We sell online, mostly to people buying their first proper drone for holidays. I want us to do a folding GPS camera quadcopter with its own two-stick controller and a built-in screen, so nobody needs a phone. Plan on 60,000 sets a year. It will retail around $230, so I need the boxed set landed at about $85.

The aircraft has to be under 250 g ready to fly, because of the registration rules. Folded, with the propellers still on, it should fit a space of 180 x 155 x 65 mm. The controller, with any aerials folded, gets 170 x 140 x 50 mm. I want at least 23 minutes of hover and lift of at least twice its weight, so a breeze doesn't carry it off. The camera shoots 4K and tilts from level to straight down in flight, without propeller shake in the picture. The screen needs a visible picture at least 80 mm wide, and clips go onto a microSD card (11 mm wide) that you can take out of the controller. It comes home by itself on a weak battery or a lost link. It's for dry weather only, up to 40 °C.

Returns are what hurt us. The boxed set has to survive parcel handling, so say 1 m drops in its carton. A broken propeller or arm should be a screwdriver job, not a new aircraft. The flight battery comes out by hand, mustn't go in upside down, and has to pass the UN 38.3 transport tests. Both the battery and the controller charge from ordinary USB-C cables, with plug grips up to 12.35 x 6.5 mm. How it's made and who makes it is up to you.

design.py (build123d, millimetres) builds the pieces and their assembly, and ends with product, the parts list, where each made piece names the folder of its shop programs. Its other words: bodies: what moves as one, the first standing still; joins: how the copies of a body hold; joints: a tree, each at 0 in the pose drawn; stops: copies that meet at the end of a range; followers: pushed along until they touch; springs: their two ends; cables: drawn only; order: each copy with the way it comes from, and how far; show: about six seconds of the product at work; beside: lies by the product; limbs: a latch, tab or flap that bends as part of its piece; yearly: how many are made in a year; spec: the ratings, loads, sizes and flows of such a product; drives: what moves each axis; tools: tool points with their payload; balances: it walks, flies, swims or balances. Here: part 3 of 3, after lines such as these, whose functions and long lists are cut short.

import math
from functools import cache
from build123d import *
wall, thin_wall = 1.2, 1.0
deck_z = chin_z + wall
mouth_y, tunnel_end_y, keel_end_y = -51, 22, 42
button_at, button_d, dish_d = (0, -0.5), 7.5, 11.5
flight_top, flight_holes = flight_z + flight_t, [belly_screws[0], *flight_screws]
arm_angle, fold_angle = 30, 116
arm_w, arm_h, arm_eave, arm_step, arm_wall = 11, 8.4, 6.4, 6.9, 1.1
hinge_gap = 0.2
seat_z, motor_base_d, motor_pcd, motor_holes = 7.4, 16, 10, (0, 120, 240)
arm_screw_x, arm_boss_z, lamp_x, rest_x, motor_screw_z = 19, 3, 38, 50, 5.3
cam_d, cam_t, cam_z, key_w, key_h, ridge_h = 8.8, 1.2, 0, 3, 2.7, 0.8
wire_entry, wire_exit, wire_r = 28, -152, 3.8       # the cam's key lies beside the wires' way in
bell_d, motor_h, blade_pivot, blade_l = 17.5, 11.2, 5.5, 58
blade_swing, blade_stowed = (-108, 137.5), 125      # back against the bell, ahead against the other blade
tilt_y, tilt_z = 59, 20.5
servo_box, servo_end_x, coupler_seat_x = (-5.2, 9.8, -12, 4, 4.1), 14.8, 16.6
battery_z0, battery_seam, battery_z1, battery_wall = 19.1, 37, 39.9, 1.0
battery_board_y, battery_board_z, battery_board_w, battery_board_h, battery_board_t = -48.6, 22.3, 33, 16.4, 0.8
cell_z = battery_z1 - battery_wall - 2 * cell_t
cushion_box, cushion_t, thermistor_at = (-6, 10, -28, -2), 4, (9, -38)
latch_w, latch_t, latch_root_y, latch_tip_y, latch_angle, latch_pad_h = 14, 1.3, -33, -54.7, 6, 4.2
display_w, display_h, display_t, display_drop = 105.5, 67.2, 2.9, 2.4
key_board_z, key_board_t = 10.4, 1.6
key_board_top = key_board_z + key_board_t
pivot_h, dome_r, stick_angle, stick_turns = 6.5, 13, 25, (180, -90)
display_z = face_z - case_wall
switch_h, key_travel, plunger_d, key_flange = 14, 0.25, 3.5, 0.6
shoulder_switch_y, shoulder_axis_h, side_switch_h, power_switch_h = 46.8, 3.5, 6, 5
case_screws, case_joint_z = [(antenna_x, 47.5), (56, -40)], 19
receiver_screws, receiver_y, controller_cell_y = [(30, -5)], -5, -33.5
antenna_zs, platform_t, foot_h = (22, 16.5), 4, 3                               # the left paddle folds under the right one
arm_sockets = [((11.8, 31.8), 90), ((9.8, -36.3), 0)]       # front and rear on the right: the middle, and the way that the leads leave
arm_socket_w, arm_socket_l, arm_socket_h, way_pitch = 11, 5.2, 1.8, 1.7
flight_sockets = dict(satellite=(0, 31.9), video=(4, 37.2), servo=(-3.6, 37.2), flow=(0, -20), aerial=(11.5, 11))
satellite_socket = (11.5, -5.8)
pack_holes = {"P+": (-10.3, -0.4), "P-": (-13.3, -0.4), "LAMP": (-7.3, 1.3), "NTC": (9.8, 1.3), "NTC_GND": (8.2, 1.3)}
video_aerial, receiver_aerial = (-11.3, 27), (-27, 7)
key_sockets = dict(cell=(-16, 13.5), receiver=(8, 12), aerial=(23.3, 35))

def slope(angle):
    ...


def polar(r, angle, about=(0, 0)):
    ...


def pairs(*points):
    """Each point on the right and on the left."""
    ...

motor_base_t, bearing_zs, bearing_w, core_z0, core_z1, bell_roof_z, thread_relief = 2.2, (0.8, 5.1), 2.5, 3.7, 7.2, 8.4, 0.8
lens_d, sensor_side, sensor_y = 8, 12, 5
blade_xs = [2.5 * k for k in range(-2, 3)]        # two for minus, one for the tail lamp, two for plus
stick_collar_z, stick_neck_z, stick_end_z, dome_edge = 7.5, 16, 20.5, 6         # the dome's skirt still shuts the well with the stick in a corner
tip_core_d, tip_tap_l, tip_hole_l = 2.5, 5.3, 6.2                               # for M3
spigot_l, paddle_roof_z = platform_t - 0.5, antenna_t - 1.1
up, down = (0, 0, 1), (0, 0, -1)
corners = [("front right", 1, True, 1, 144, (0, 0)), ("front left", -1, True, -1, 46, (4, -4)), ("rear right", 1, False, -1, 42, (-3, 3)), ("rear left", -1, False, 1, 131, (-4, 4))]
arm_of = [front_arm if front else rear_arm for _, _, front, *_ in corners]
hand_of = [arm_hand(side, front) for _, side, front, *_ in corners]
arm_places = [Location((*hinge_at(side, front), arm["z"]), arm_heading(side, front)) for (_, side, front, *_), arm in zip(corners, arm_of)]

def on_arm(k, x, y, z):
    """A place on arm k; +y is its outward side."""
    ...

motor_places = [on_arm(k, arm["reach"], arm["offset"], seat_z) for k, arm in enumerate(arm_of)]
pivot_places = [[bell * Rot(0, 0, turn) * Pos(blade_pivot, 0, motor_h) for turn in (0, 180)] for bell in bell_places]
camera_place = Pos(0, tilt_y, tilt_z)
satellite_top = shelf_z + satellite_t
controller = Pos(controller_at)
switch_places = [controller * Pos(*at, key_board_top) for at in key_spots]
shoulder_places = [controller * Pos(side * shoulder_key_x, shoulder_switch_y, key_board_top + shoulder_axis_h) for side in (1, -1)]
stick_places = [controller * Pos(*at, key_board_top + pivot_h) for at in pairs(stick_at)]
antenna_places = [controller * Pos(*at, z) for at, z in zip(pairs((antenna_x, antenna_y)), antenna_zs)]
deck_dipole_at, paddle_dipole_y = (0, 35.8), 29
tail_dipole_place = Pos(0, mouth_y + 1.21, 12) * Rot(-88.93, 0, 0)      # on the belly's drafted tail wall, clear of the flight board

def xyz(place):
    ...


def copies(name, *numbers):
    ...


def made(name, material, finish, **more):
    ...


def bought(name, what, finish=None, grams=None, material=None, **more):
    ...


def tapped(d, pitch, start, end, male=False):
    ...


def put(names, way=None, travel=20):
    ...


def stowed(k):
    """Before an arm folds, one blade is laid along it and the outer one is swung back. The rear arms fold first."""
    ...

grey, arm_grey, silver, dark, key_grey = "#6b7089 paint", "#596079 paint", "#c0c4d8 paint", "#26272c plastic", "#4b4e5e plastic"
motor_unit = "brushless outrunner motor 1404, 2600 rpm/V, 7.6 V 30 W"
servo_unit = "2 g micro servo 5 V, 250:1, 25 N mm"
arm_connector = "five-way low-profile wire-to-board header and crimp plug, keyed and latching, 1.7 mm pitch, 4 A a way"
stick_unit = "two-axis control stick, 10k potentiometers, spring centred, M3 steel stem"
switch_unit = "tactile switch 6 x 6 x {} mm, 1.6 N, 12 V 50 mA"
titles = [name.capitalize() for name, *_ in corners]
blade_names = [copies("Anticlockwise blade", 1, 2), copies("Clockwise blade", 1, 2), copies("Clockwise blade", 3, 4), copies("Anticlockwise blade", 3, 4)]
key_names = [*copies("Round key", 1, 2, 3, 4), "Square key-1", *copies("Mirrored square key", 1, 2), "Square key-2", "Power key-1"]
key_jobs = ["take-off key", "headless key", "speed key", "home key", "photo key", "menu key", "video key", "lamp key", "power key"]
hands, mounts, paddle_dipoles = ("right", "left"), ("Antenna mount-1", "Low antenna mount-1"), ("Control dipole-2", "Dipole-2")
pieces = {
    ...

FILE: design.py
    **made("Damper", "silicone", "black rubber"), **made("Camera cradle", "PC-ABS", dark), **made("Camera front", "ABS", key_grey), **made("Camera back", "ABS", key_grey),
    **made("Tilt coupler", "ABS", dark), **made("Hollow trunnion", "ABS", dark), **made("Power button", "ABS", "#565b74 plastic"),
    **made("Flight board", "FR4", "black plastic"), **made("Satellite board", "FR4", "black plastic"), **made("Battery board", "FR4", "green plastic"), **made("Key board", "FR4", "green plastic"),
    **made("Heat plate", "aluminium 5052-H32", "aluminium"),
    **made("Battery case", "PC-ABS V0", "#4a4f66 plastic"), **made("Battery lid", "PC-ABS V0", "#4a4f66 plastic"), **made("Tail lens", "PC", "#a9a7b0 plastic"),
    **made("Lower shell", "ABS", "#474b5e plastic"), **made("Upper shell", "ABS", "#9da2bc paint"), **made("Light guide", "PC", "clear"),
    **made("Round key", "ABS", "#7d8196 plastic"), **made("Square key", "ABS", key_grey), **made("Mirrored square key", "ABS", key_grey), **made("Power key", "ABS", "#33353f plastic"),
    **made("Right shoulder key", "ABS", key_grey), **made("Left shoulder key", "ABS", key_grey),
    **made("Stick dome", "ABS", dark), **made("Stick ring", "ABS", "#5d6279 plastic"),
    **made("Stick tip", "aluminium 6061-T6", "#55565c aluminium", threads=[tapped(3, 0.5, (0, 0, 0), (0, 0, tip_tap_l))]),
    **made("Antenna mount", "PA6-GF30", dark), **made("Low antenna mount", "PA6-GF30", dark),
    **made("Antenna paddle", "PC-ABS", "#575a6b plastic"), **made("Antenna lid", "PC-ABS", "#575a6b plastic"),
    **{name: {"bought": "TAPPING 1.7x5"} for name in ("Retainer screw", "Top cover screw", "Belly screw", "Hinge cap screw", "Arm screw", "Flight board screw", "Video module screw",
                                                      "Satellite board screw", "Battery screw", "Key board screw", "Receiver screw", "Camera screw")},
    **bought("Long case screw", "TAPPING 2.2x9.5"), **bought("Case screw", "TAPPING 2.2x6.5"), **bought("Long belly screw", "TAPPING 1.7x8"),
    **bought("Motor screw", "ISO7045 M1.6x4"), **bought("Servo screw", "ISO7045 M1.6x5"),
    **bought("Foot", "FOOT 4x1"), **bought("Friction ring", "ORING 5x1.5"),
    **bought("Hinge pin", "knurled hinge pin 2.5 x 12, the last 1.5 mm raised to 2.7", "steel", 0.45, "steel"),
    **bought("Antenna screw", "thread-forming screw for plastics 2.2 x 6.5, pan head with an 8 mm flange", "blackened steel", 0.5, "steel", threads=[tapped(2.2, -1, (0, 0, 0), (0, 0, -6.5), True)]),
    **bought("Motor base", motor_unit, "aluminium", 1.1, "aluminium", threads=[tapped(1.6, 0.35, (*polar(motor_pcd / 2, angle), 0), (*polar(motor_pcd / 2, angle), motor_base_t)) for angle in motor_holes]),
    **bought("Motor core", motor_unit, "blackened steel", 1.7, "steel"), **bought("Motor winding", motor_unit, "copper", 1.6, "copper"),
    **bought("Motor bearing", motor_unit, "steel", 0.2, "steel"),
    **bought("Motor magnets", motor_unit, "nickel", 1.3, "steel"),
    **bought("Motor bell", motor_unit, "#a09a98 aluminium", 2.8, "aluminium", threads=[tapped(2, 0.4, (*at, motor_h - thread_relief), (*at, bell_roof_z)) for at in pairs((blade_pivot, 0))]),
    **bought("Servo case", servo_unit, dark, 1.9, "PA6"), **bought("Servo output", servo_unit, "white plastic", 0.1, "acetal", threads=[tapped(1.6, 0.35, (servo_end_x, 0, 0), (11, 0, 0))]),
    **bought("Camera module", "camera module 4K with 130 degree lens and micro-coaxial lead, 3.3 V 0.5 W", "#101014 plastic", 2, "PC"),
    **bought("Video module", "5 GHz Wi-Fi video transmitter module, 5 V 1.5 W", "nickel", 4, "FR4"),
    **bought("Video receiver", "5 GHz Wi-Fi video receiver, microSD recorder and display driver module, 3.7 V 1.5 W", "nickel", 9, "FR4"),
    **bought("Flow sensor", "optical flow sensor module, 3.3 V 0.1 W", dark, 0.6, "FR4"),
    **bought("Patch antenna", "ceramic GNSS patch antenna 18 x 18 x 2", "#dcc49a plastic", 3, "ceramic"),
    **bought("Dipole", "adhesive 5 GHz dipole antenna 22 x 4 with coaxial lead", "copper", 0.2, "FR4"),
    **bought("Control dipole", "adhesive 2.4 GHz meandered dipole antenna 35 x 6 with coaxial lead", "copper", 0.3, "FR4"),
    **bought("Arm socket", arm_connector, dark, 0.1, "PA6"), **bought("Arm plug", arm_connector, "white plastic", 0.08, "PA6"),
    **bought("Arm lamp", "LED strip segment with resistor, 5 V 0.1 W", "white plastic", 0.1, "FR4"),
    **bought("Battery plug", "five-blade battery connector, 2.5 mm pitch, 10 A a blade", dark, 1.2, "PA6"), **bought("Battery socket", "five-way blade receptacle, 2.5 mm pitch, 10 A a way", dark, 0.9, "PA6"),
    **bought("Pouch cell", "lithium polymer pouch cell 803260, 3.8 V 2200 mAh 10C", "aluminium", 32, "aluminium"),
    **bought("Cell pad", "adhesive foam pad 32 x 16 x 1.5", "black rubber", 0.1, "foam"),
    **bought("Cell cushion", "adhesive foam pad 26 x 16 x 4", "black rubber", 0.15, "foam"), **bought("Display pad", "adhesive foam strip 51 x 6 x 1", "black rubber", 0.1, "foam"),
    **bought("Cell thermistor", "film NTC thermistor 100k B4100 with leads", "#c8902c plastic", 0.03, "PET"),
    **bought("Controller cell", "lithium polymer pouch cell 3.7 V 3000 mAh with protection circuit and thermistor", "aluminium", 50, "aluminium"),
    **bought("Display", "4.3 inch TFT display 800 x 480, 105.5 x 67.2 x 2.9, 3.3 V 0.8 W", "#050506 plastic", 45, "glass"),
    **bought("Window pane", "hard-coated acrylic sheet, 2 thick, cut to size", "#0a0a0c plastic", 12, "acrylic"),
    **bought("Power switch", switch_unit.format(power_switch_h), dark, 0.2, "PA6"), **bought("Power switch plunger", switch_unit.format(power_switch_h), dark, 0.05, "PA6"),
    **bought("Key switch", switch_unit.format(switch_h), dark, 0.3, "PA6"), **bought("Key plunger", switch_unit.format(switch_h), dark, 0.15, "PA6"),
    **bought("Shoulder switch", "right-angle " + switch_unit.format(side_switch_h), dark, 0.4, "PA6"), **bought("Shoulder plunger", "right-angle " + switch_unit.format(side_switch_h), dark, 0.05, "PA6"),
    **bought("Stick base", stick_unit, "nickel", 4.5, "steel"), **bought("Stick gimbal", stick_unit, "white plastic", 0.2, "acetal"),
    **bought("Stick lever", stick_unit, "steel", 1.3, "steel", threads=[tapped(3, 0.5, (0, 0, stick_neck_z - 1), (0, 0, stick_end_z), True)]),
}

bodies = {
    "frame": ["Middle frame-1"],
    "camera": ["Camera front-1", "Camera back-1", "Camera module-1", "Servo case-1", *copies("Camera screw", 1, 2)],
    "battery": ["Battery case-1", "Battery lid-1", "Tail lens-1", "Battery socket-1", "Battery board-1", *copies("Pouch cell", 1, 2), "Cell pad-1", "Cell cushion-1", "Cell thermistor-1",
                *copies("Battery screw", 1, 2, 3, 4)],
    "power button": ["Power button-1", "Power switch plunger-1"],
}
# Cells, pads, display, pane, feet, lamps and dipoles are "glued" by adhesive tape, the antennas' lids by solvent cement; motor and blade screws are set with thread locker
joins = [
    *([f"Damper-{n}", other, "snap"] for n in (1, 2, 3, 4) for other in ("Middle frame-1", "Camera cradle-1")),
    ["Camera module-1", "Camera front-1", "glue"], ["Servo case-1", "Camera back-1", "glue"],
    ["Hollow trunnion-1", "Camera cradle-1", "glue"], ["Tilt coupler-1", "Camera cradle-1", "glue"],
    ["Battery plug-1", "Flight board-1", "solder"], ["Patch antenna-1", "Satellite board-1", "solder"], ["Power switch-1", "Satellite board-1", "solder"],
    ["Flow sensor-1", "Belly cover-1", "glue"], ["Lamp lens-5", "Belly cover-1", "glue"],
    ["Dipole-1", "Middle frame-1", "glue"], ["Control dipole-1", "Belly cover-1", "glue"],
    ["Pouch cell-1", "Pouch cell-2", "glue"], ["Cell pad-1", "Pouch cell-1", "glue"], ["Cell thermistor-1", "Pouch cell-1", "glue"],
    ["Pouch cell-1", "Battery board-1", "solder"], ["Pouch cell-2", "Battery board-1", "solder"],
    ["Cell cushion-1", "Battery case-1", "glue"], ["Battery socket-1", "Battery case-1", "glue"], ["Tail lens-1", "Battery case-1", "glue"],
    ["Controller cell-1", "Lower shell-1", "glue"], ["Display-1", "Upper shell-1", "glue"], ["Window pane-1", "Upper shell-1", "glue"], ["Light guide-1", "Upper shell-1", "glue"],
    ["Display pad-1", "Display-1", "glue"], ["Display pad-2", "Display-1", "glue"],
]
joints = [
    {"name": "camera tilt", "type": "hinge", "on": "frame", "moves": "camera", "at": xyz(camera_place), "axis": [-1, 0, 0], "range": [0, 90]},
    {"name": "battery slide", "type": "slide", "on": "frame", "moves": "battery", "at": [0, 0, battery_seam], "axis": [0, -1, 0], "range": [0, tunnel_end_y - mouth_y], "comes_out": True,
     "after": {"battery latch": latch_angle}, "holds_by": ["Battery case-1", "Middle frame-1"]},
    {"name": "power button", "type": "slide", "on": "frame", "moves": "power button", "at": [*button_at, satellite_top], "axis": list(down), "range": [0, key_travel], "holds_by": "hand"},
]
stops, followers, springs, arm_groups = [], [], [], []
drives = [{"joint": "camera tilt", "by": ["Servo case-1", "Servo output-1"], "rated": 0.01, "peak": 0.025, "speed": 30}]

for k, (name, side, front, spin, bell_angle, lags) in enumerate(corners):
    n, arm, cover = k + 1, f"{titles[k]} arm-1", f"{titles[k]} arm cover-1"
    lug = "Middle frame-1" if front else "Belly cover-1"
    stator = [f"Motor base-{n}", f"Motor core-{n}", f"Motor winding-{n}", *copies("Motor bearing", 2 * n - 1, 2 * n)]
    rotor = [f"Motor bell-{n}", f"Motor magnets-{n}"]
    base_screws, cover_screws, blade_screws = copies("Motor screw", 3 * n - 2, 3 * n - 1, 3 * n), copies("Arm screw", n), copies("Blade screw", 2 * n - 1, 2 * n)
    bodies[f"{name} arm"] = [arm, cover, *stator, *base_screws, *cover_screws, f"Lamp lens-{n}", f"Arm lamp-{n}", f"Foot-{n}", f"Hinge spring-{n}"]
    bodies[f"{name} cam"] = [f"Hinge cam-{n}"]
    bodies[f"{name} rotor"] = [*rotor, *blade_screws]
    joins += [[f"Lamp lens-{n}", cover, "glue"], [f"Arm lamp-{n}", f"Lamp lens-{n}", "glue"], [f"Foot-{n}", cover, "glue"],
              [f"Hinge pin-{n}", lug, "press"], [f"Arm socket-{n}", "Flight board-1", "solder"]]
    first = {**stowed(k), **({**stowed(k + 2), f"{corners[k + 2][0]} fold": fold_angle} if front else {})}
    joints += [
        {"name": f"{name} fold", "type": "hinge", "on": "frame", "moves": f"{name} arm", "at": xyz(arm_places[k]), "axis": [0, 0, -hand_of[k]], "range": [0, fold_angle], "after": first,
         "holds_by": [f"Hinge cam-{n}", lug]},
        {"name": f"{name} detent", "type": "slide", "on": f"{name} arm", "moves": f"{name} cam", "at": xyz(arm_places[k]), "axis": list(up), "range": [-hinge_gap, 0.8]},
        {"name": f"{name} rotor", "type": "hinge", "on": f"{name} arm", "moves": f"{name} rotor", "at": xyz(motor_places[k]), "axis": [0, 0, spin]},
    ]
    for j, copy in enumerate(blade_names[k]):
        bodies[f"{name} blade {j + 1}"] = [copy]
        joints.append({"name": f"{name} blade {j + 1}", "type": "hinge", "on": f"{name} rotor", "moves": f"{name} blade {j + 1}", "at": xyz(pivot_places[k][j]), "axis": [0, 0, spin],
                       "range": [blade_swing[0] - spin * lags[j], blade_swing[1] - spin * (lags[j] - lags[1 - j] / 2)], "holds_by": "load"})
    stops += [{"joint": f"{name} fold", "at": end, "between": [arm, lug]} for end in (0, fold_angle)]
    followers.append({"joint": f"{name} detent", "between": [f"Hinge cam-{n}", lug], "toward": -1})
    springs.append({"copy": f"Hinge spring-{n}", "from": [f"{name} arm", xyz(on_arm(k, 0, 0, arm_h - wall))], "to": [f"{name} cam", xyz(on_arm(k, 0, 0, cam_z + cam_t))]})
    # hovering asks 5.6 mN m at 7,900 rpm; standing in still air the peak torque is reached at 12,000 rpm and lifts 1.4 N
    drives.append({"joint": f"{name} rotor", "by": [f"Motor base-{n}", f"Motor bell-{n}"], "rated": 0.008, "peak": 0.013, "speed": 78000})
    arm_groups += [
        {"group": f"{name} cover", "steps": [put(cover), put(f"Lamp lens-{n}", up), put(f"Arm lamp-{n}", up), put(f"Foot-{n}", down)]},
        {"group": f"{name} arm", "steps": [put(arm), put([*stator, *rotor], up), put(f"@{name} cover", down), put(cover_screws, down), put(base_screws, down, 45)]},
    ]

for n, (job, key, place) in enumerate(zip(key_jobs, key_names, switch_places), 1):
    bodies[job] = [key, f"Key plunger-{n}"]
    joins.append([f"Key switch-{n}", "Key board-1", "solder"])
    joints.append({"name": job, "type": "slide", "on": "frame", "moves": job, "at": xyz(place), "axis": list(down), "range": [0, key_travel], "holds_by": "hand"})

for n, hand in enumerate(hands, 1):
    key = f"{hand.capitalize()} shoulder key-1"
    bodies[f"{hand} shoulder key"] = [key, f"Shoulder plunger-{n}"]
    bodies[f"{hand} gimbal"] = [f"Stick gimbal-{n}"]
    bodies[f"{hand} stick"] = [f"Stick lever-{n}", f"Stick dome-{n}", f"Stick tip-{n}"]
    bodies[f"{hand} antenna"] = [f"Antenna paddle-{n}", f"Antenna lid-{n}", paddle_dipoles[n - 1], f"Antenna screw-{n}", f"Friction ring-{n}"]
    joins += [[f"Shoulder switch-{n}", "Key board-1", "solder"], [f"Stick base-{n}", "Key board-1", "solder"],
              [f"Stick ring-{n}", "Upper shell-1", "glue"], [f"Antenna lid-{n}", f"Antenna paddle-{n}", "glue"], [paddle_dipoles[n - 1], f"Antenna paddle-{n}", "glue"]]
    joints += [
        {"name": f"{hand} shoulder key", "type": "slide", "on": "frame", "moves": f"{hand} shoulder key", "at": xyz(shoulder_places[n - 1]), "axis": [0, -1, 0], "range": [0, key_travel], "holds_by": "hand"},
        {"name": f"{hand} stick ahead", "type": "hinge", "on": "frame", "moves": f"{hand} gimbal", "at": xyz(stick_places[n - 1]), "axis": [-1, 0, 0], "range": [-stick_angle, stick_angle], "holds_by": "hand"},
        {"name": f"{hand} stick across", "type": "hinge", "on": f"{hand} gimbal", "moves": f"{hand} stick", "at": xyz(stick_places[n - 1]), "axis": [0, 1, 0], "range": [-stick_angle, stick_angle], "holds_by": "hand"},
        # the screw is drawn tight on the end of the paddle's spigot and turns with it; its flange only squeezes the O-ring against the mount
        {"name": f"{hand} antenna", "type": "hinge", "on": "frame", "moves": f"{hand} antenna", "at": xyz(antenna_places[n - 1]), "axis": list((up, down)[n - 1]), "range": [-90, 90],
         "holds_by": [f"Friction ring-{n}", mounts[n - 1]]},
    ]
    stops += [{"joint": f"{hand} antenna", "at": end, "between": [f"Antenna paddle-{n}", mounts[n - 1]]} for end in (-90, 90)]

# ---- Leads

def lead(d, colour, *legs):
    """A lead along straight runs, each corner rounded as widely as they allow. A leg is a body, its place, and corners in that place."""
    owners, spots = zip(*((body, (place * Pos(*corner)).position) for body, place, *points in legs for corner in points))
    runs = [b - a for a, b in zip(spots, spots[1:])]
    ways = [run.normalized() for run in runs]
    halves = [0, *(slope(u.get_angle(v) / 2) for u, v in zip(ways, ways[1:])), 0]
    room = [run.length / max(a + b, 1e-6) for run, a, b in zip(runs, halves, halves[1:])]
    through = [(owners[0], spots[0], ways[0])]
    for k in range(1, len(runs)):
        back = halves[k] * min(room[k - 1], room[k], 8 * d)
        through += [(owners[k], spots[k] - ways[k - 1] * back, ways[k - 1]), (owners[k], spots[k] + ways[k] * back, ways[k])]
    through.append((owners[-1], spots[-1], ways[-1]))
    apart = [a for a, b in zip(through, through[1:]) if (a[1] - b[1]).length > 0.2] + through[-1:]
    return {"d": d, "finish": f"{colour} rubber", "through": [[body, [round(v, 2) for v in spot], [round(v, 3) for v in way]] for body, spot, way in apart]}


def bundle(d, colours, *legs):
    """Several cores side by side along one way."""
    middle, r = lead(d + 0.2, "black", *legs)["through"], d / 2 / math.sin(math.pi / len(colours))
    cores, normal = [[] for _ in colours], Vector(1, 2, 3)
    for body, spot, way in middle:
        normal = (normal - Vector(way) * normal.dot(Vector(way))).normalized()
        for k, core in enumerate(cores):
            u, v = polar(r, 360 * k / len(colours))
            core.append([body, [round(c, 2) for c in Vector(spot) + normal * u + Vector(way).cross(normal) * v], way])
    return [{"d": d, "finish": f"{colour} rubber", "through": core} for colour, core in zip(colours, cores)]


def arm_leads(k):
    """Three phases and the lamp's pair lie in a stack along the outer wall, wind round the spring's boss, and leave the knuckle in a slack bow for their plug."""
    (name, side, front, *_), arm = corners[k], arm_of[k]
    motor_x, motor_y, plug_z = arm["reach"], arm["offset"], flight_top + 1
    starts = [[(motor_x - 5.4, motor_y + dy, seat_z + 2.6), (motor_x - 5.7, motor_y + dy, z - 1.2), (motor_x - 14, 3.5, z)] for dy, z in ((-1, 2.6), (0, 3.5), (1, 4.4))]
    starts += [[(lamp_x - 5.5, y, 3), (lamp_x - 9, y + 0.5, 5.1), (lamp_x - 15, 3.5 + y / 3.2, 5.05)] for y in (0.8, -0.8)]
    (socket_x, socket_y), _ = arm_sockets[not front]
    leads = []
    for j, (start, way) in enumerate(zip(starts, (2, 0, -2, hand_of[k], -hand_of[k]))):
        z, aside = start[-1][2], 3.5 - start[-1][1]
        r, level = (wire_r + aside) / math.cos(math.radians(14)), arm["z"] + z
        entry = (3.5 - aside) / slope(wire_entry) + (wire_r + aside) / math.sin(math.radians(wire_entry))
        knuckle = [(entry, 3.5 - aside, z), *((*polar(r, wire_entry - turn), z) for turn in (104, 132, 160)), (*polar(5.8, wire_exit - 7 + 9 * aside), z)]
        if front:      # down through the deck, and folded twice in the front room
            x, plug_y = socket_x + way * way_pitch, socket_y + arm_socket_l / 2
            lane = socket_x + 0.5 + way * 1.2
            inside = [(19, 30.6 + aside, level), (lane + 1.3 - 0.5 * way, 37, level), (lane - 3 - 0.7 * way, 32, level), (lane, 25.2, 32.3), (lane, 25.2, 15.3), (lane, 32.3, 15.3), (lane, 32.3, 30),
                      (x, 39.4, 30), (x, 39.4, plug_z), (x, plug_y, plug_z)]
        else:      # bowed up and toward the tail, where the fold takes the knuckle's slot
            y, plug_x = socket_y + way * way_pitch, socket_x + arm_socket_l / 2
            inside = [(20.4, -33.1 - aside, level), (19.5, socket_y - 6 + 0.5 * way, plug_z + 2.5), (14.2, y, plug_z), (plug_x, y, plug_z)]
        leads.append(lead(0.9 if j < 3 else 0.5, ("black", "red", "white", "red", "black")[j], (f"{name} arm", arm_places[k], *((x, hand_of[k] * y, z) for x, y, z in start + knuckle)),
                          ("frame", Location(), *((side * x, y, z) for x, y, z in inside))))
    return leads


def coaxial(n, *points):
    """From a paddle's dipole round its hub, through the mount's slot, and down into a slack bow in the case."""
    place, side, slot_z = antenna_places[n], (1, -1)[n], case_joint_z + foot_h / 2 - antenna_zs[n]
    z = 1 if slot_z < 0 else 2.3
    round_hub = [(side * x, y, z) for x, y in (polar(4.85, angle) for angle in (55, 27, 0, -27))]
    return lead(0.8, "grey", (f"{hands[n]} antenna", place, (0, paddle_dipole_y, paddle_roof_z - 0.6), (0, paddle_dipole_y - 3, 2.4), (0, 6.2, 2), *round_hub),
                ("frame", place, (side * 3, -3.9, z), (0, -5.6, z), (0, -9, slot_z + 0.4), (0, -12.5, slot_z), (0, -12.6, slot_z - 5.4)), ("frame", controller, *points))


def pack_lead(d, colour, hole, *points):
    x, y = pack_holes[hole]
    return lead(d, colour, ("battery", Location(), (x, battery_board_y, battery_board_z + y), *points))


fixed, in_controller, in_camera = ("frame", Location()), ("frame", controller), ("camera", camera_place)
socket_top, under_cells = flight_top + 2.9, battery_z0 + battery_wall + 1.05
down_to = lambda name: [(*flight_sockets[name], socket_top + 5), (*flight_sockets[name], socket_top)]
pack_z = lambda hole: battery_board_z + pack_holes[hole][1]
pair_x, pair_lane, four_cores = sum(blade_xs[3:]) / 2, -10.5, ("red", "black", "white", "yellow")

# Rails of the aircraft
#   7.6 V, 16 A peak: two cells in series, through the battery board's two 12 A fuses, a pair of AWG 16 leads and two blades a pole, to the flight board.
#       No transistor lies in this path: the flight processor reads the voltage, and lands on a weak battery
#   5 V, 2 A: the flight board's converter, woken by the power switch; feeds the servo, video module, arm lamps and landing lamp
#   3.3 V, 0.6 A: the flight board's regulator; feeds its processors, sensors and 20 dBm radio, the satellite board and the flow sensor
#   5 V, 2 A: USB-C to the battery board's charger, which fills the cells to 8.7 V through their protection, and reads the thermistor on the lower cell
# Drives and sensors
#   each motor, 1 A in hover and 3.8 A peak: its own processor and a bridge of six transistors (5 A) on the flight board, by three AWG 24 FEP leads through the arm's knuckle
#       to the arm's keyed plug; sensorless, no brake
#   each arm lamp: a transistor on the flight board, by two AWG 32 leads beside them in the same plug
#   tail lamps: from the pack's plus to a transistor of their own on the flight board, by the battery plug's middle blade
#   tilt servo and its potentiometer: the flight processor, by a three-core lead through the slit trunnion
#   camera: the video module, by a micro-coaxial bundle through the slit trunnion; the module hangs on a four-core lead
#   GNSS receiver, compass and power switch: an eight-core lead; flow sensor: a four-core lead; each dipole: its coaxial lead
#   there is no stop button: the flight processor shuts the four bridges off on the stop command
# Rails of the controller
#   3.7 V, 1.5 A: its cell, by a three-core lead with the thermistor and a 3 A fuse, switched by the power key; feeds the video receiver and through it the display
#   3.3 V, 0.6 A: the key board's regulator; feeds its processor, 20 dBm radio, sticks and the microSD card.  5 V, 1 A: USB-C to its charger
#   the video receiver writes stills and video to the card, by six more cores in its lead
cables = [
    *(wire for k in range(4) for wire in arm_leads(k)),
    *bundle(0.4, (*four_cores, "green", "blue", "brown", "grey"), (*fixed, (satellite_socket[0] + 2, satellite_socket[1], satellite_top + 1.5), (16.6, satellite_socket[1], satellite_top + 1.3), (17, 5, 43.5), (16.5, 22, 43.5), (9.6, 28.5, 41),
                        (9.4, 31.8, 30), (0, 33, 23.5), (*flight_sockets["satellite"], socket_top + 3), (*flight_sockets["satellite"], socket_top))),
    *bundle(0.5, four_cores, (*fixed, (0, 12, 47.6), (0, 8.3, 47.6), (7, 8.3, 43.5), (15.3, 9, 43), (15.3, 21, 43), (9.6, 26, 43), (9.4, 28.2, 37), (9.4, 29.5, 30), (9.2, 33, 25), *down_to("video"))),
    lead(1.4, "black", (*in_camera, (-6.5, sensor_y, 0), (-6.8, 0.2, 0.4), (-13, 0.6, 0.4)), ("frame", camera_place, (-17.2, 0.6, 0.4), (-21.9, 0.6, 0.4), (-21.9, 0.6, 5.2), (-21.6, 0.6, 22.5)),
         (*fixed, (-13, 53, 47), (0, 50, 47), (0, 42, 47))),
    *bundle(0.5, four_cores[:3], (*in_camera, (servo_box[0], -3, 0), (-9, -3, -0.3), (-12.5, -0.5, -0.6)), ("frame", camera_place, (-21, -0.5, -0.6), (-20.2, -0.8, 21)),
         (*fixed, (-14, 50, 42), (-14.5, 38, 41), (-9.6, 31.5, 38), (-9.4, 31.5, 29), (-6, 35.5, 18), (0, 35.5, 18), (3, 36.5, 30), (*flight_sockets["servo"], 30), (*flight_sockets["servo"], socket_top))),
    *bundle(0.4, four_cores, (*fixed, (0, -3.5, 7.9), (0, 3, 7.9), (8, 3, 7.3), (8, -14, 7.3), (0, -14, 9.6), (0, flight_sockets["flow"][1] + 2, 10))),
    lead(0.8, "grey", ("frame", tail_dipole_place, (0, 0, 0.6)), (*fixed, (0, -46, 8), (0, -38, 7), (6.5, -31, 7.5), (6.5, -22, 7.5), (15, -14, 6.5), (15, 3, 6.5), (*flight_sockets["aerial"], 9.8))),
    lead(0.8, "grey", (*fixed, (*deck_dipole_at, deck_z + 0.6), (-6, 35, 37), (-17.5, 35, 43), (-17.5, 27, 47.8), (*video_aerial, 47.8))),
    # in the battery: plus and minus lie against each other on their way to the socket, so that their fields cancel at the compass; the tail lamp's and the thermistor's leads
    *(pack_lead(2, colour, hole, (pack_holes[hole][0], -44, pack_z(hole)), (pair_lane + side, -34, under_cells), (pair_lane + side, 3.5 - side * 0.7, under_cells),
                (side * pair_x, 11.5, under_cells + 0.3), (side * pair_x, 15.6, under_cells + 0.7)) for side, colour, hole in ((1, "red", "P+"), (-1, "black", "P-"))),
    pack_lead(0.5, "yellow", "LAMP", (pack_holes["LAMP"][0], -46.8, cell_z - 0.35), (-8.2, -36, cell_z - 0.35), (-8.2, 2, cell_z - 0.3), (0, 12, cell_z - 0.3), (0, 15.6, cell_z - 0.3)),
    *(pack_lead(0.4, "black", hole, (pack_holes[hole][0], -46.8, cell_z - 0.25), (pack_holes[hole][0], thermistor_at[1] - 3.5, cell_z - 0.25)) for hole in ("NTC", "NTC_GND")),
    *(lead(1, colour, (*in_controller, (x - 8, controller_cell_y + 16.5, 12.5), (x - 8, -14, 16.5), (x - 4, -3, 23), (x, key_sockets["cell"][1], 23.6), (x, key_sockets["cell"][1], key_board_top + 6)))
      for x, colour in ((key_sockets["cell"][0] + 2 * j, colour) for j, colour in enumerate(("red", "black", "yellow")))),
    *(lead(0.7, colour, (*in_controller, (x, receiver_y + 7.5, key_board_z + 3.8), (x, receiver_y + 7.5, 22), (x, key_sockets["receiver"][1], 22), (x, key_sockets["receiver"][1], key_board_top + 2.9)))
      for x, colour in ((key_sockets["receiver"][0] + j - 4.5, colour) for j, colour in enumerate((*four_cores, *["grey"] * 6)))),
    lead(0.3, "orange", (*in_controller, (13, receiver_y - 9, key_board_z + 2), (13, -16, key_board_z + 2), (13, -16, 19), (13, -45, 19), (13, -45, display_z - display_t))),
    coaxial(0, (28, 52, 14.8), (16, 47.5, 15), (15, 36, 15), (*key_sockets["aerial"], key_board_top + 1.6)),
    coaxial(1, (-28, 52, 14.8), (-29.5, 19, 15.5), (-40, 16, 15.5), (-40, 9, 15.5), (-31, 8, 15.5), (receiver_aerial[0], receiver_y + receiver_aerial[1], key_board_z + 2.4)),
]


def hinge_steps(*numbers):
    """Each stack stands on its pressed pin, and the arm comes down over it, open."""
    return [*(put(copies(name, *numbers), up) for name in ("Hinge pin", "Hinge cam", "Hinge spring")), *(put(f"@{corners[n - 1][0]} arm", up, 50) for n in numbers)]


# The flight board is wired in the open belly. The front arms' and the servo's leads reach it while the belly is 30 mm away, and fold into the frame's front room;
# the satellite's and the video module's leads go up through the deck, and are plugged at their upper ends afterwards
order = [
    *arm_groups,
    {"group": "camera front", "steps": [put("Camera front-1"), put("Camera module-1", (0, -1, 0))]},
    {"group": "camera", "steps": [put("Camera back-1"), put(["Servo case-1", "Servo output-1"], (0, 1, 0)), put("@camera front", (0, 1, 0)), put(copies("Camera screw", 1, 2), (0, -1, 0))]},
    {"group": "satellite", "steps": [put("Satellite board-1"), put("Patch antenna-1", up), put(["Power switch-1", "Power switch plunger-1"], up), put("Power button-1", up)]},
    {"group": "flight", "steps": [put("Flight board-1"), put(["Battery plug-1", *copies("Arm socket", 1, 2, 3, 4)], up)]},
    {"group": "belly", "steps": [put("Belly cover-1"), put(["Lamp lens-5", "Flow sensor-1"], up), put("Control dipole-1", up), put("@flight", up), put(copies("Flight board screw", 1, 2), up),
                                 *hinge_steps(3, 4), put("Right hinge cap-1", up), put(copies("Hinge cap screw", 1, 3), down), put("Left hinge cap-1", up), put(copies("Hinge cap screw", 2, 4), down),
                                 put(copies("Arm plug", 3, 4), up)]},
    {"group": "cells", "steps": [put("Battery board-1"), put("Pouch cell-1", (0, 1, 0)), put("Pouch cell-2", (0, 1, 0)), put("Cell thermistor-1", down), put("Cell pad-1", (0, 1, 0))]},
    {"group": "battery", "steps": [put("Battery case-1"), put(["Battery socket-1", "Cell cushion-1", "Tail lens-1"], up, 25), put("@cells", up, 25), put("Battery lid-1", up, 25),
                                   put(copies("Battery screw", 1, 2, 3, 4), up)]},
    put("Middle frame-1"), *hinge_steps(1, 2),
    put("Hinge retainer-1", up), put(copies("Retainer screw", 1, 2), up), put("Hinge retainer-2", up), put(copies("Retainer screw", 3, 4), up),
    put([*copies("Damper", 1, 2, 3, 4), "Dipole-1"], up), put("Camera cradle-1", up, 35), put("@camera", down, 30),
    put("Hollow trunnion-1", (-1, 0, 0), 10), put("Tilt coupler-1", (1, 0, 0), 10), put("Servo screw-1", (1, 0, 0), 10),
    {"group": "wired belly", "steps": [put("@belly"), put(copies("Arm plug", 1, 2), up)]},
    put("@wired belly", down, 30), put([*copies("Long belly screw", 1, 2), *copies("Belly screw", 1, 2)], down),
    put("Heat plate-1", up), put("Video module-1", up), put(copies("Video module screw", 1, 2, 3, 4), up),
    put("@satellite", up), put(copies("Satellite board screw", 1, 2, 3, 4), up),
    put("Top cover-1", up), put(copies("Top cover screw", 1, 2, 3, 4), down, 50),
    put([copy for pair in blade_names for copy in pair], up), put(copies("Blade screw", *range(1, 9)), up),
    put("@battery", (0, -1, 0), 80),
    *({"group": f"{hand} paddle", "steps": [put(f"Antenna paddle-{n}"), put(paddle_dipoles[n - 1], down), put(f"Antenna lid-{n}", down)]} for n, hand in enumerate(hands, 1)),
    *({"group": f"{hand} antenna", "steps": [put(mounts[n - 1]), put(f"@{hand} paddle", up), put(f"Friction ring-{n}", down, 10), put(f"Antenna screw-{n}", down, 15)]} for n, hand in enumerate(hands, 1)),
    {"group": "keys", "steps": [put("Key board-1"), *(put([f"Key switch-{n}", f"Key plunger-{n}"], up) for n in range(1, 10)),
                                *(put([f"{part}-{n}" for part in unit], up) for unit in (("Shoulder switch", "Shoulder plunger"), ("Stick base", "Stick gimbal", "Stick lever")) for n in (1, 2)),
                                put([*key_names[:4], key_names[8], *copies("Stick dome", 1, 2)], up, 25), put(["Right shoulder key-1", "Left shoulder key-1"], (0, 1, 0))]},
    {"group": "face", "steps": [put("Upper shell-1"), put(key_names[4:8], down), put(["Display-1", "Light guide-1"], down), put(copies("Display pad", 1, 2), down),
                                put(["Window pane-1", *copies("Stick ring", 1, 2)], up)]},
    put("Lower shell-1", up), put(["Controller cell-1", "Video receiver-1"], up, 25), put(copies("Receiver screw", 1, 2), up),
    put("@keys", up, 25), put(copies("Key board screw", *range(1, 11)), up, 30), put("@right antenna", up), put("@left antenna", up),
    put("@face", up, 30), put([*copies("Long case screw", 1, 2), *copies("Case screw", 1, 2)], down, 30), put(copies("Stick tip", 1, 2), up),
]

spin_up = lambda turns: {f"{name} rotor": 360 * turns for name, *_ in corners}
in_line = {joint: angle for k in range(4) for joint, angle in stowed(k).items()}
spread = {joint: 0 for joint in in_line if "blade" in joint}
folds = lambda end, angle: {f"{end} {hand} fold": angle for hand in hands}
antennas = lambda angle: {f"{hand} antenna": angle for hand in hands}

product = {
    "name": "Folding GPS camera quadcopter with screen controller",
    "yearly": 60000,
    "pieces": pieces,
    "bodies": bodies,
    "joins": joins,
    "joints": joints,
    "stops": stops,
    "followers": followers,
    "springs": springs,
    "limbs": [{"name": "battery latch", "of": "Battery case-1", "box": [[-latch_w / 2 - 0.4, latch_tip_y - 0.4, battery_z0 - latch_pad_h - 0.8], [latch_w / 2 + 0.4, latch_root_y - 1, battery_z0 + latch_t + 0.3]],
               "at": [0, latch_root_y - 1, battery_z0 + latch_t / 2], "axis": [-1, 0, 0], "range": [0, latch_angle]}],
    "drives": drives,
    "tools": [{"on": "Camera module-1", "at": [0, tilt_y + 14, tilt_z], "payload_kg": 0}],      # it carries nothing but its own camera
    "balances": True,
    "beside": ["Lower shell-1"],      # with all that is fastened to it: the whole controller
    "cables": cables,
    "order": order,
    "show": [
        {"move": in_line, "seconds": 0.4}, {"move": folds("rear", fold_angle), "seconds": 0.6}, {"move": {**folds("front", fold_angle), **antennas(90)}, "seconds": 0.6},
        {"move": folds("front", 0), "seconds": 0.6}, {"move": {**folds("rear", 0), **antennas(-30)}, "seconds": 0.6},
        {"move": spread, "seconds": 0.4}, {"light": True, "seconds": 0.2},
        {"move": {**spin_up(2), "left stick ahead": 20, "right stick across": 20}, "seconds": 0.9},
        {"move": {**spin_up(7), "camera tilt": 90, "left stick ahead": -20, "right stick across": -20}, "seconds": 1.3, "steady": True},
        {"move": {**spin_up(11), "camera tilt": 0, "left stick ahead": 0, "right stick across": 0, **antennas(0)}, "seconds": 1.1, "steady": True},
    ],
    "spec": {"grams": 492, "volts": 7.6, "watts": 33},
}
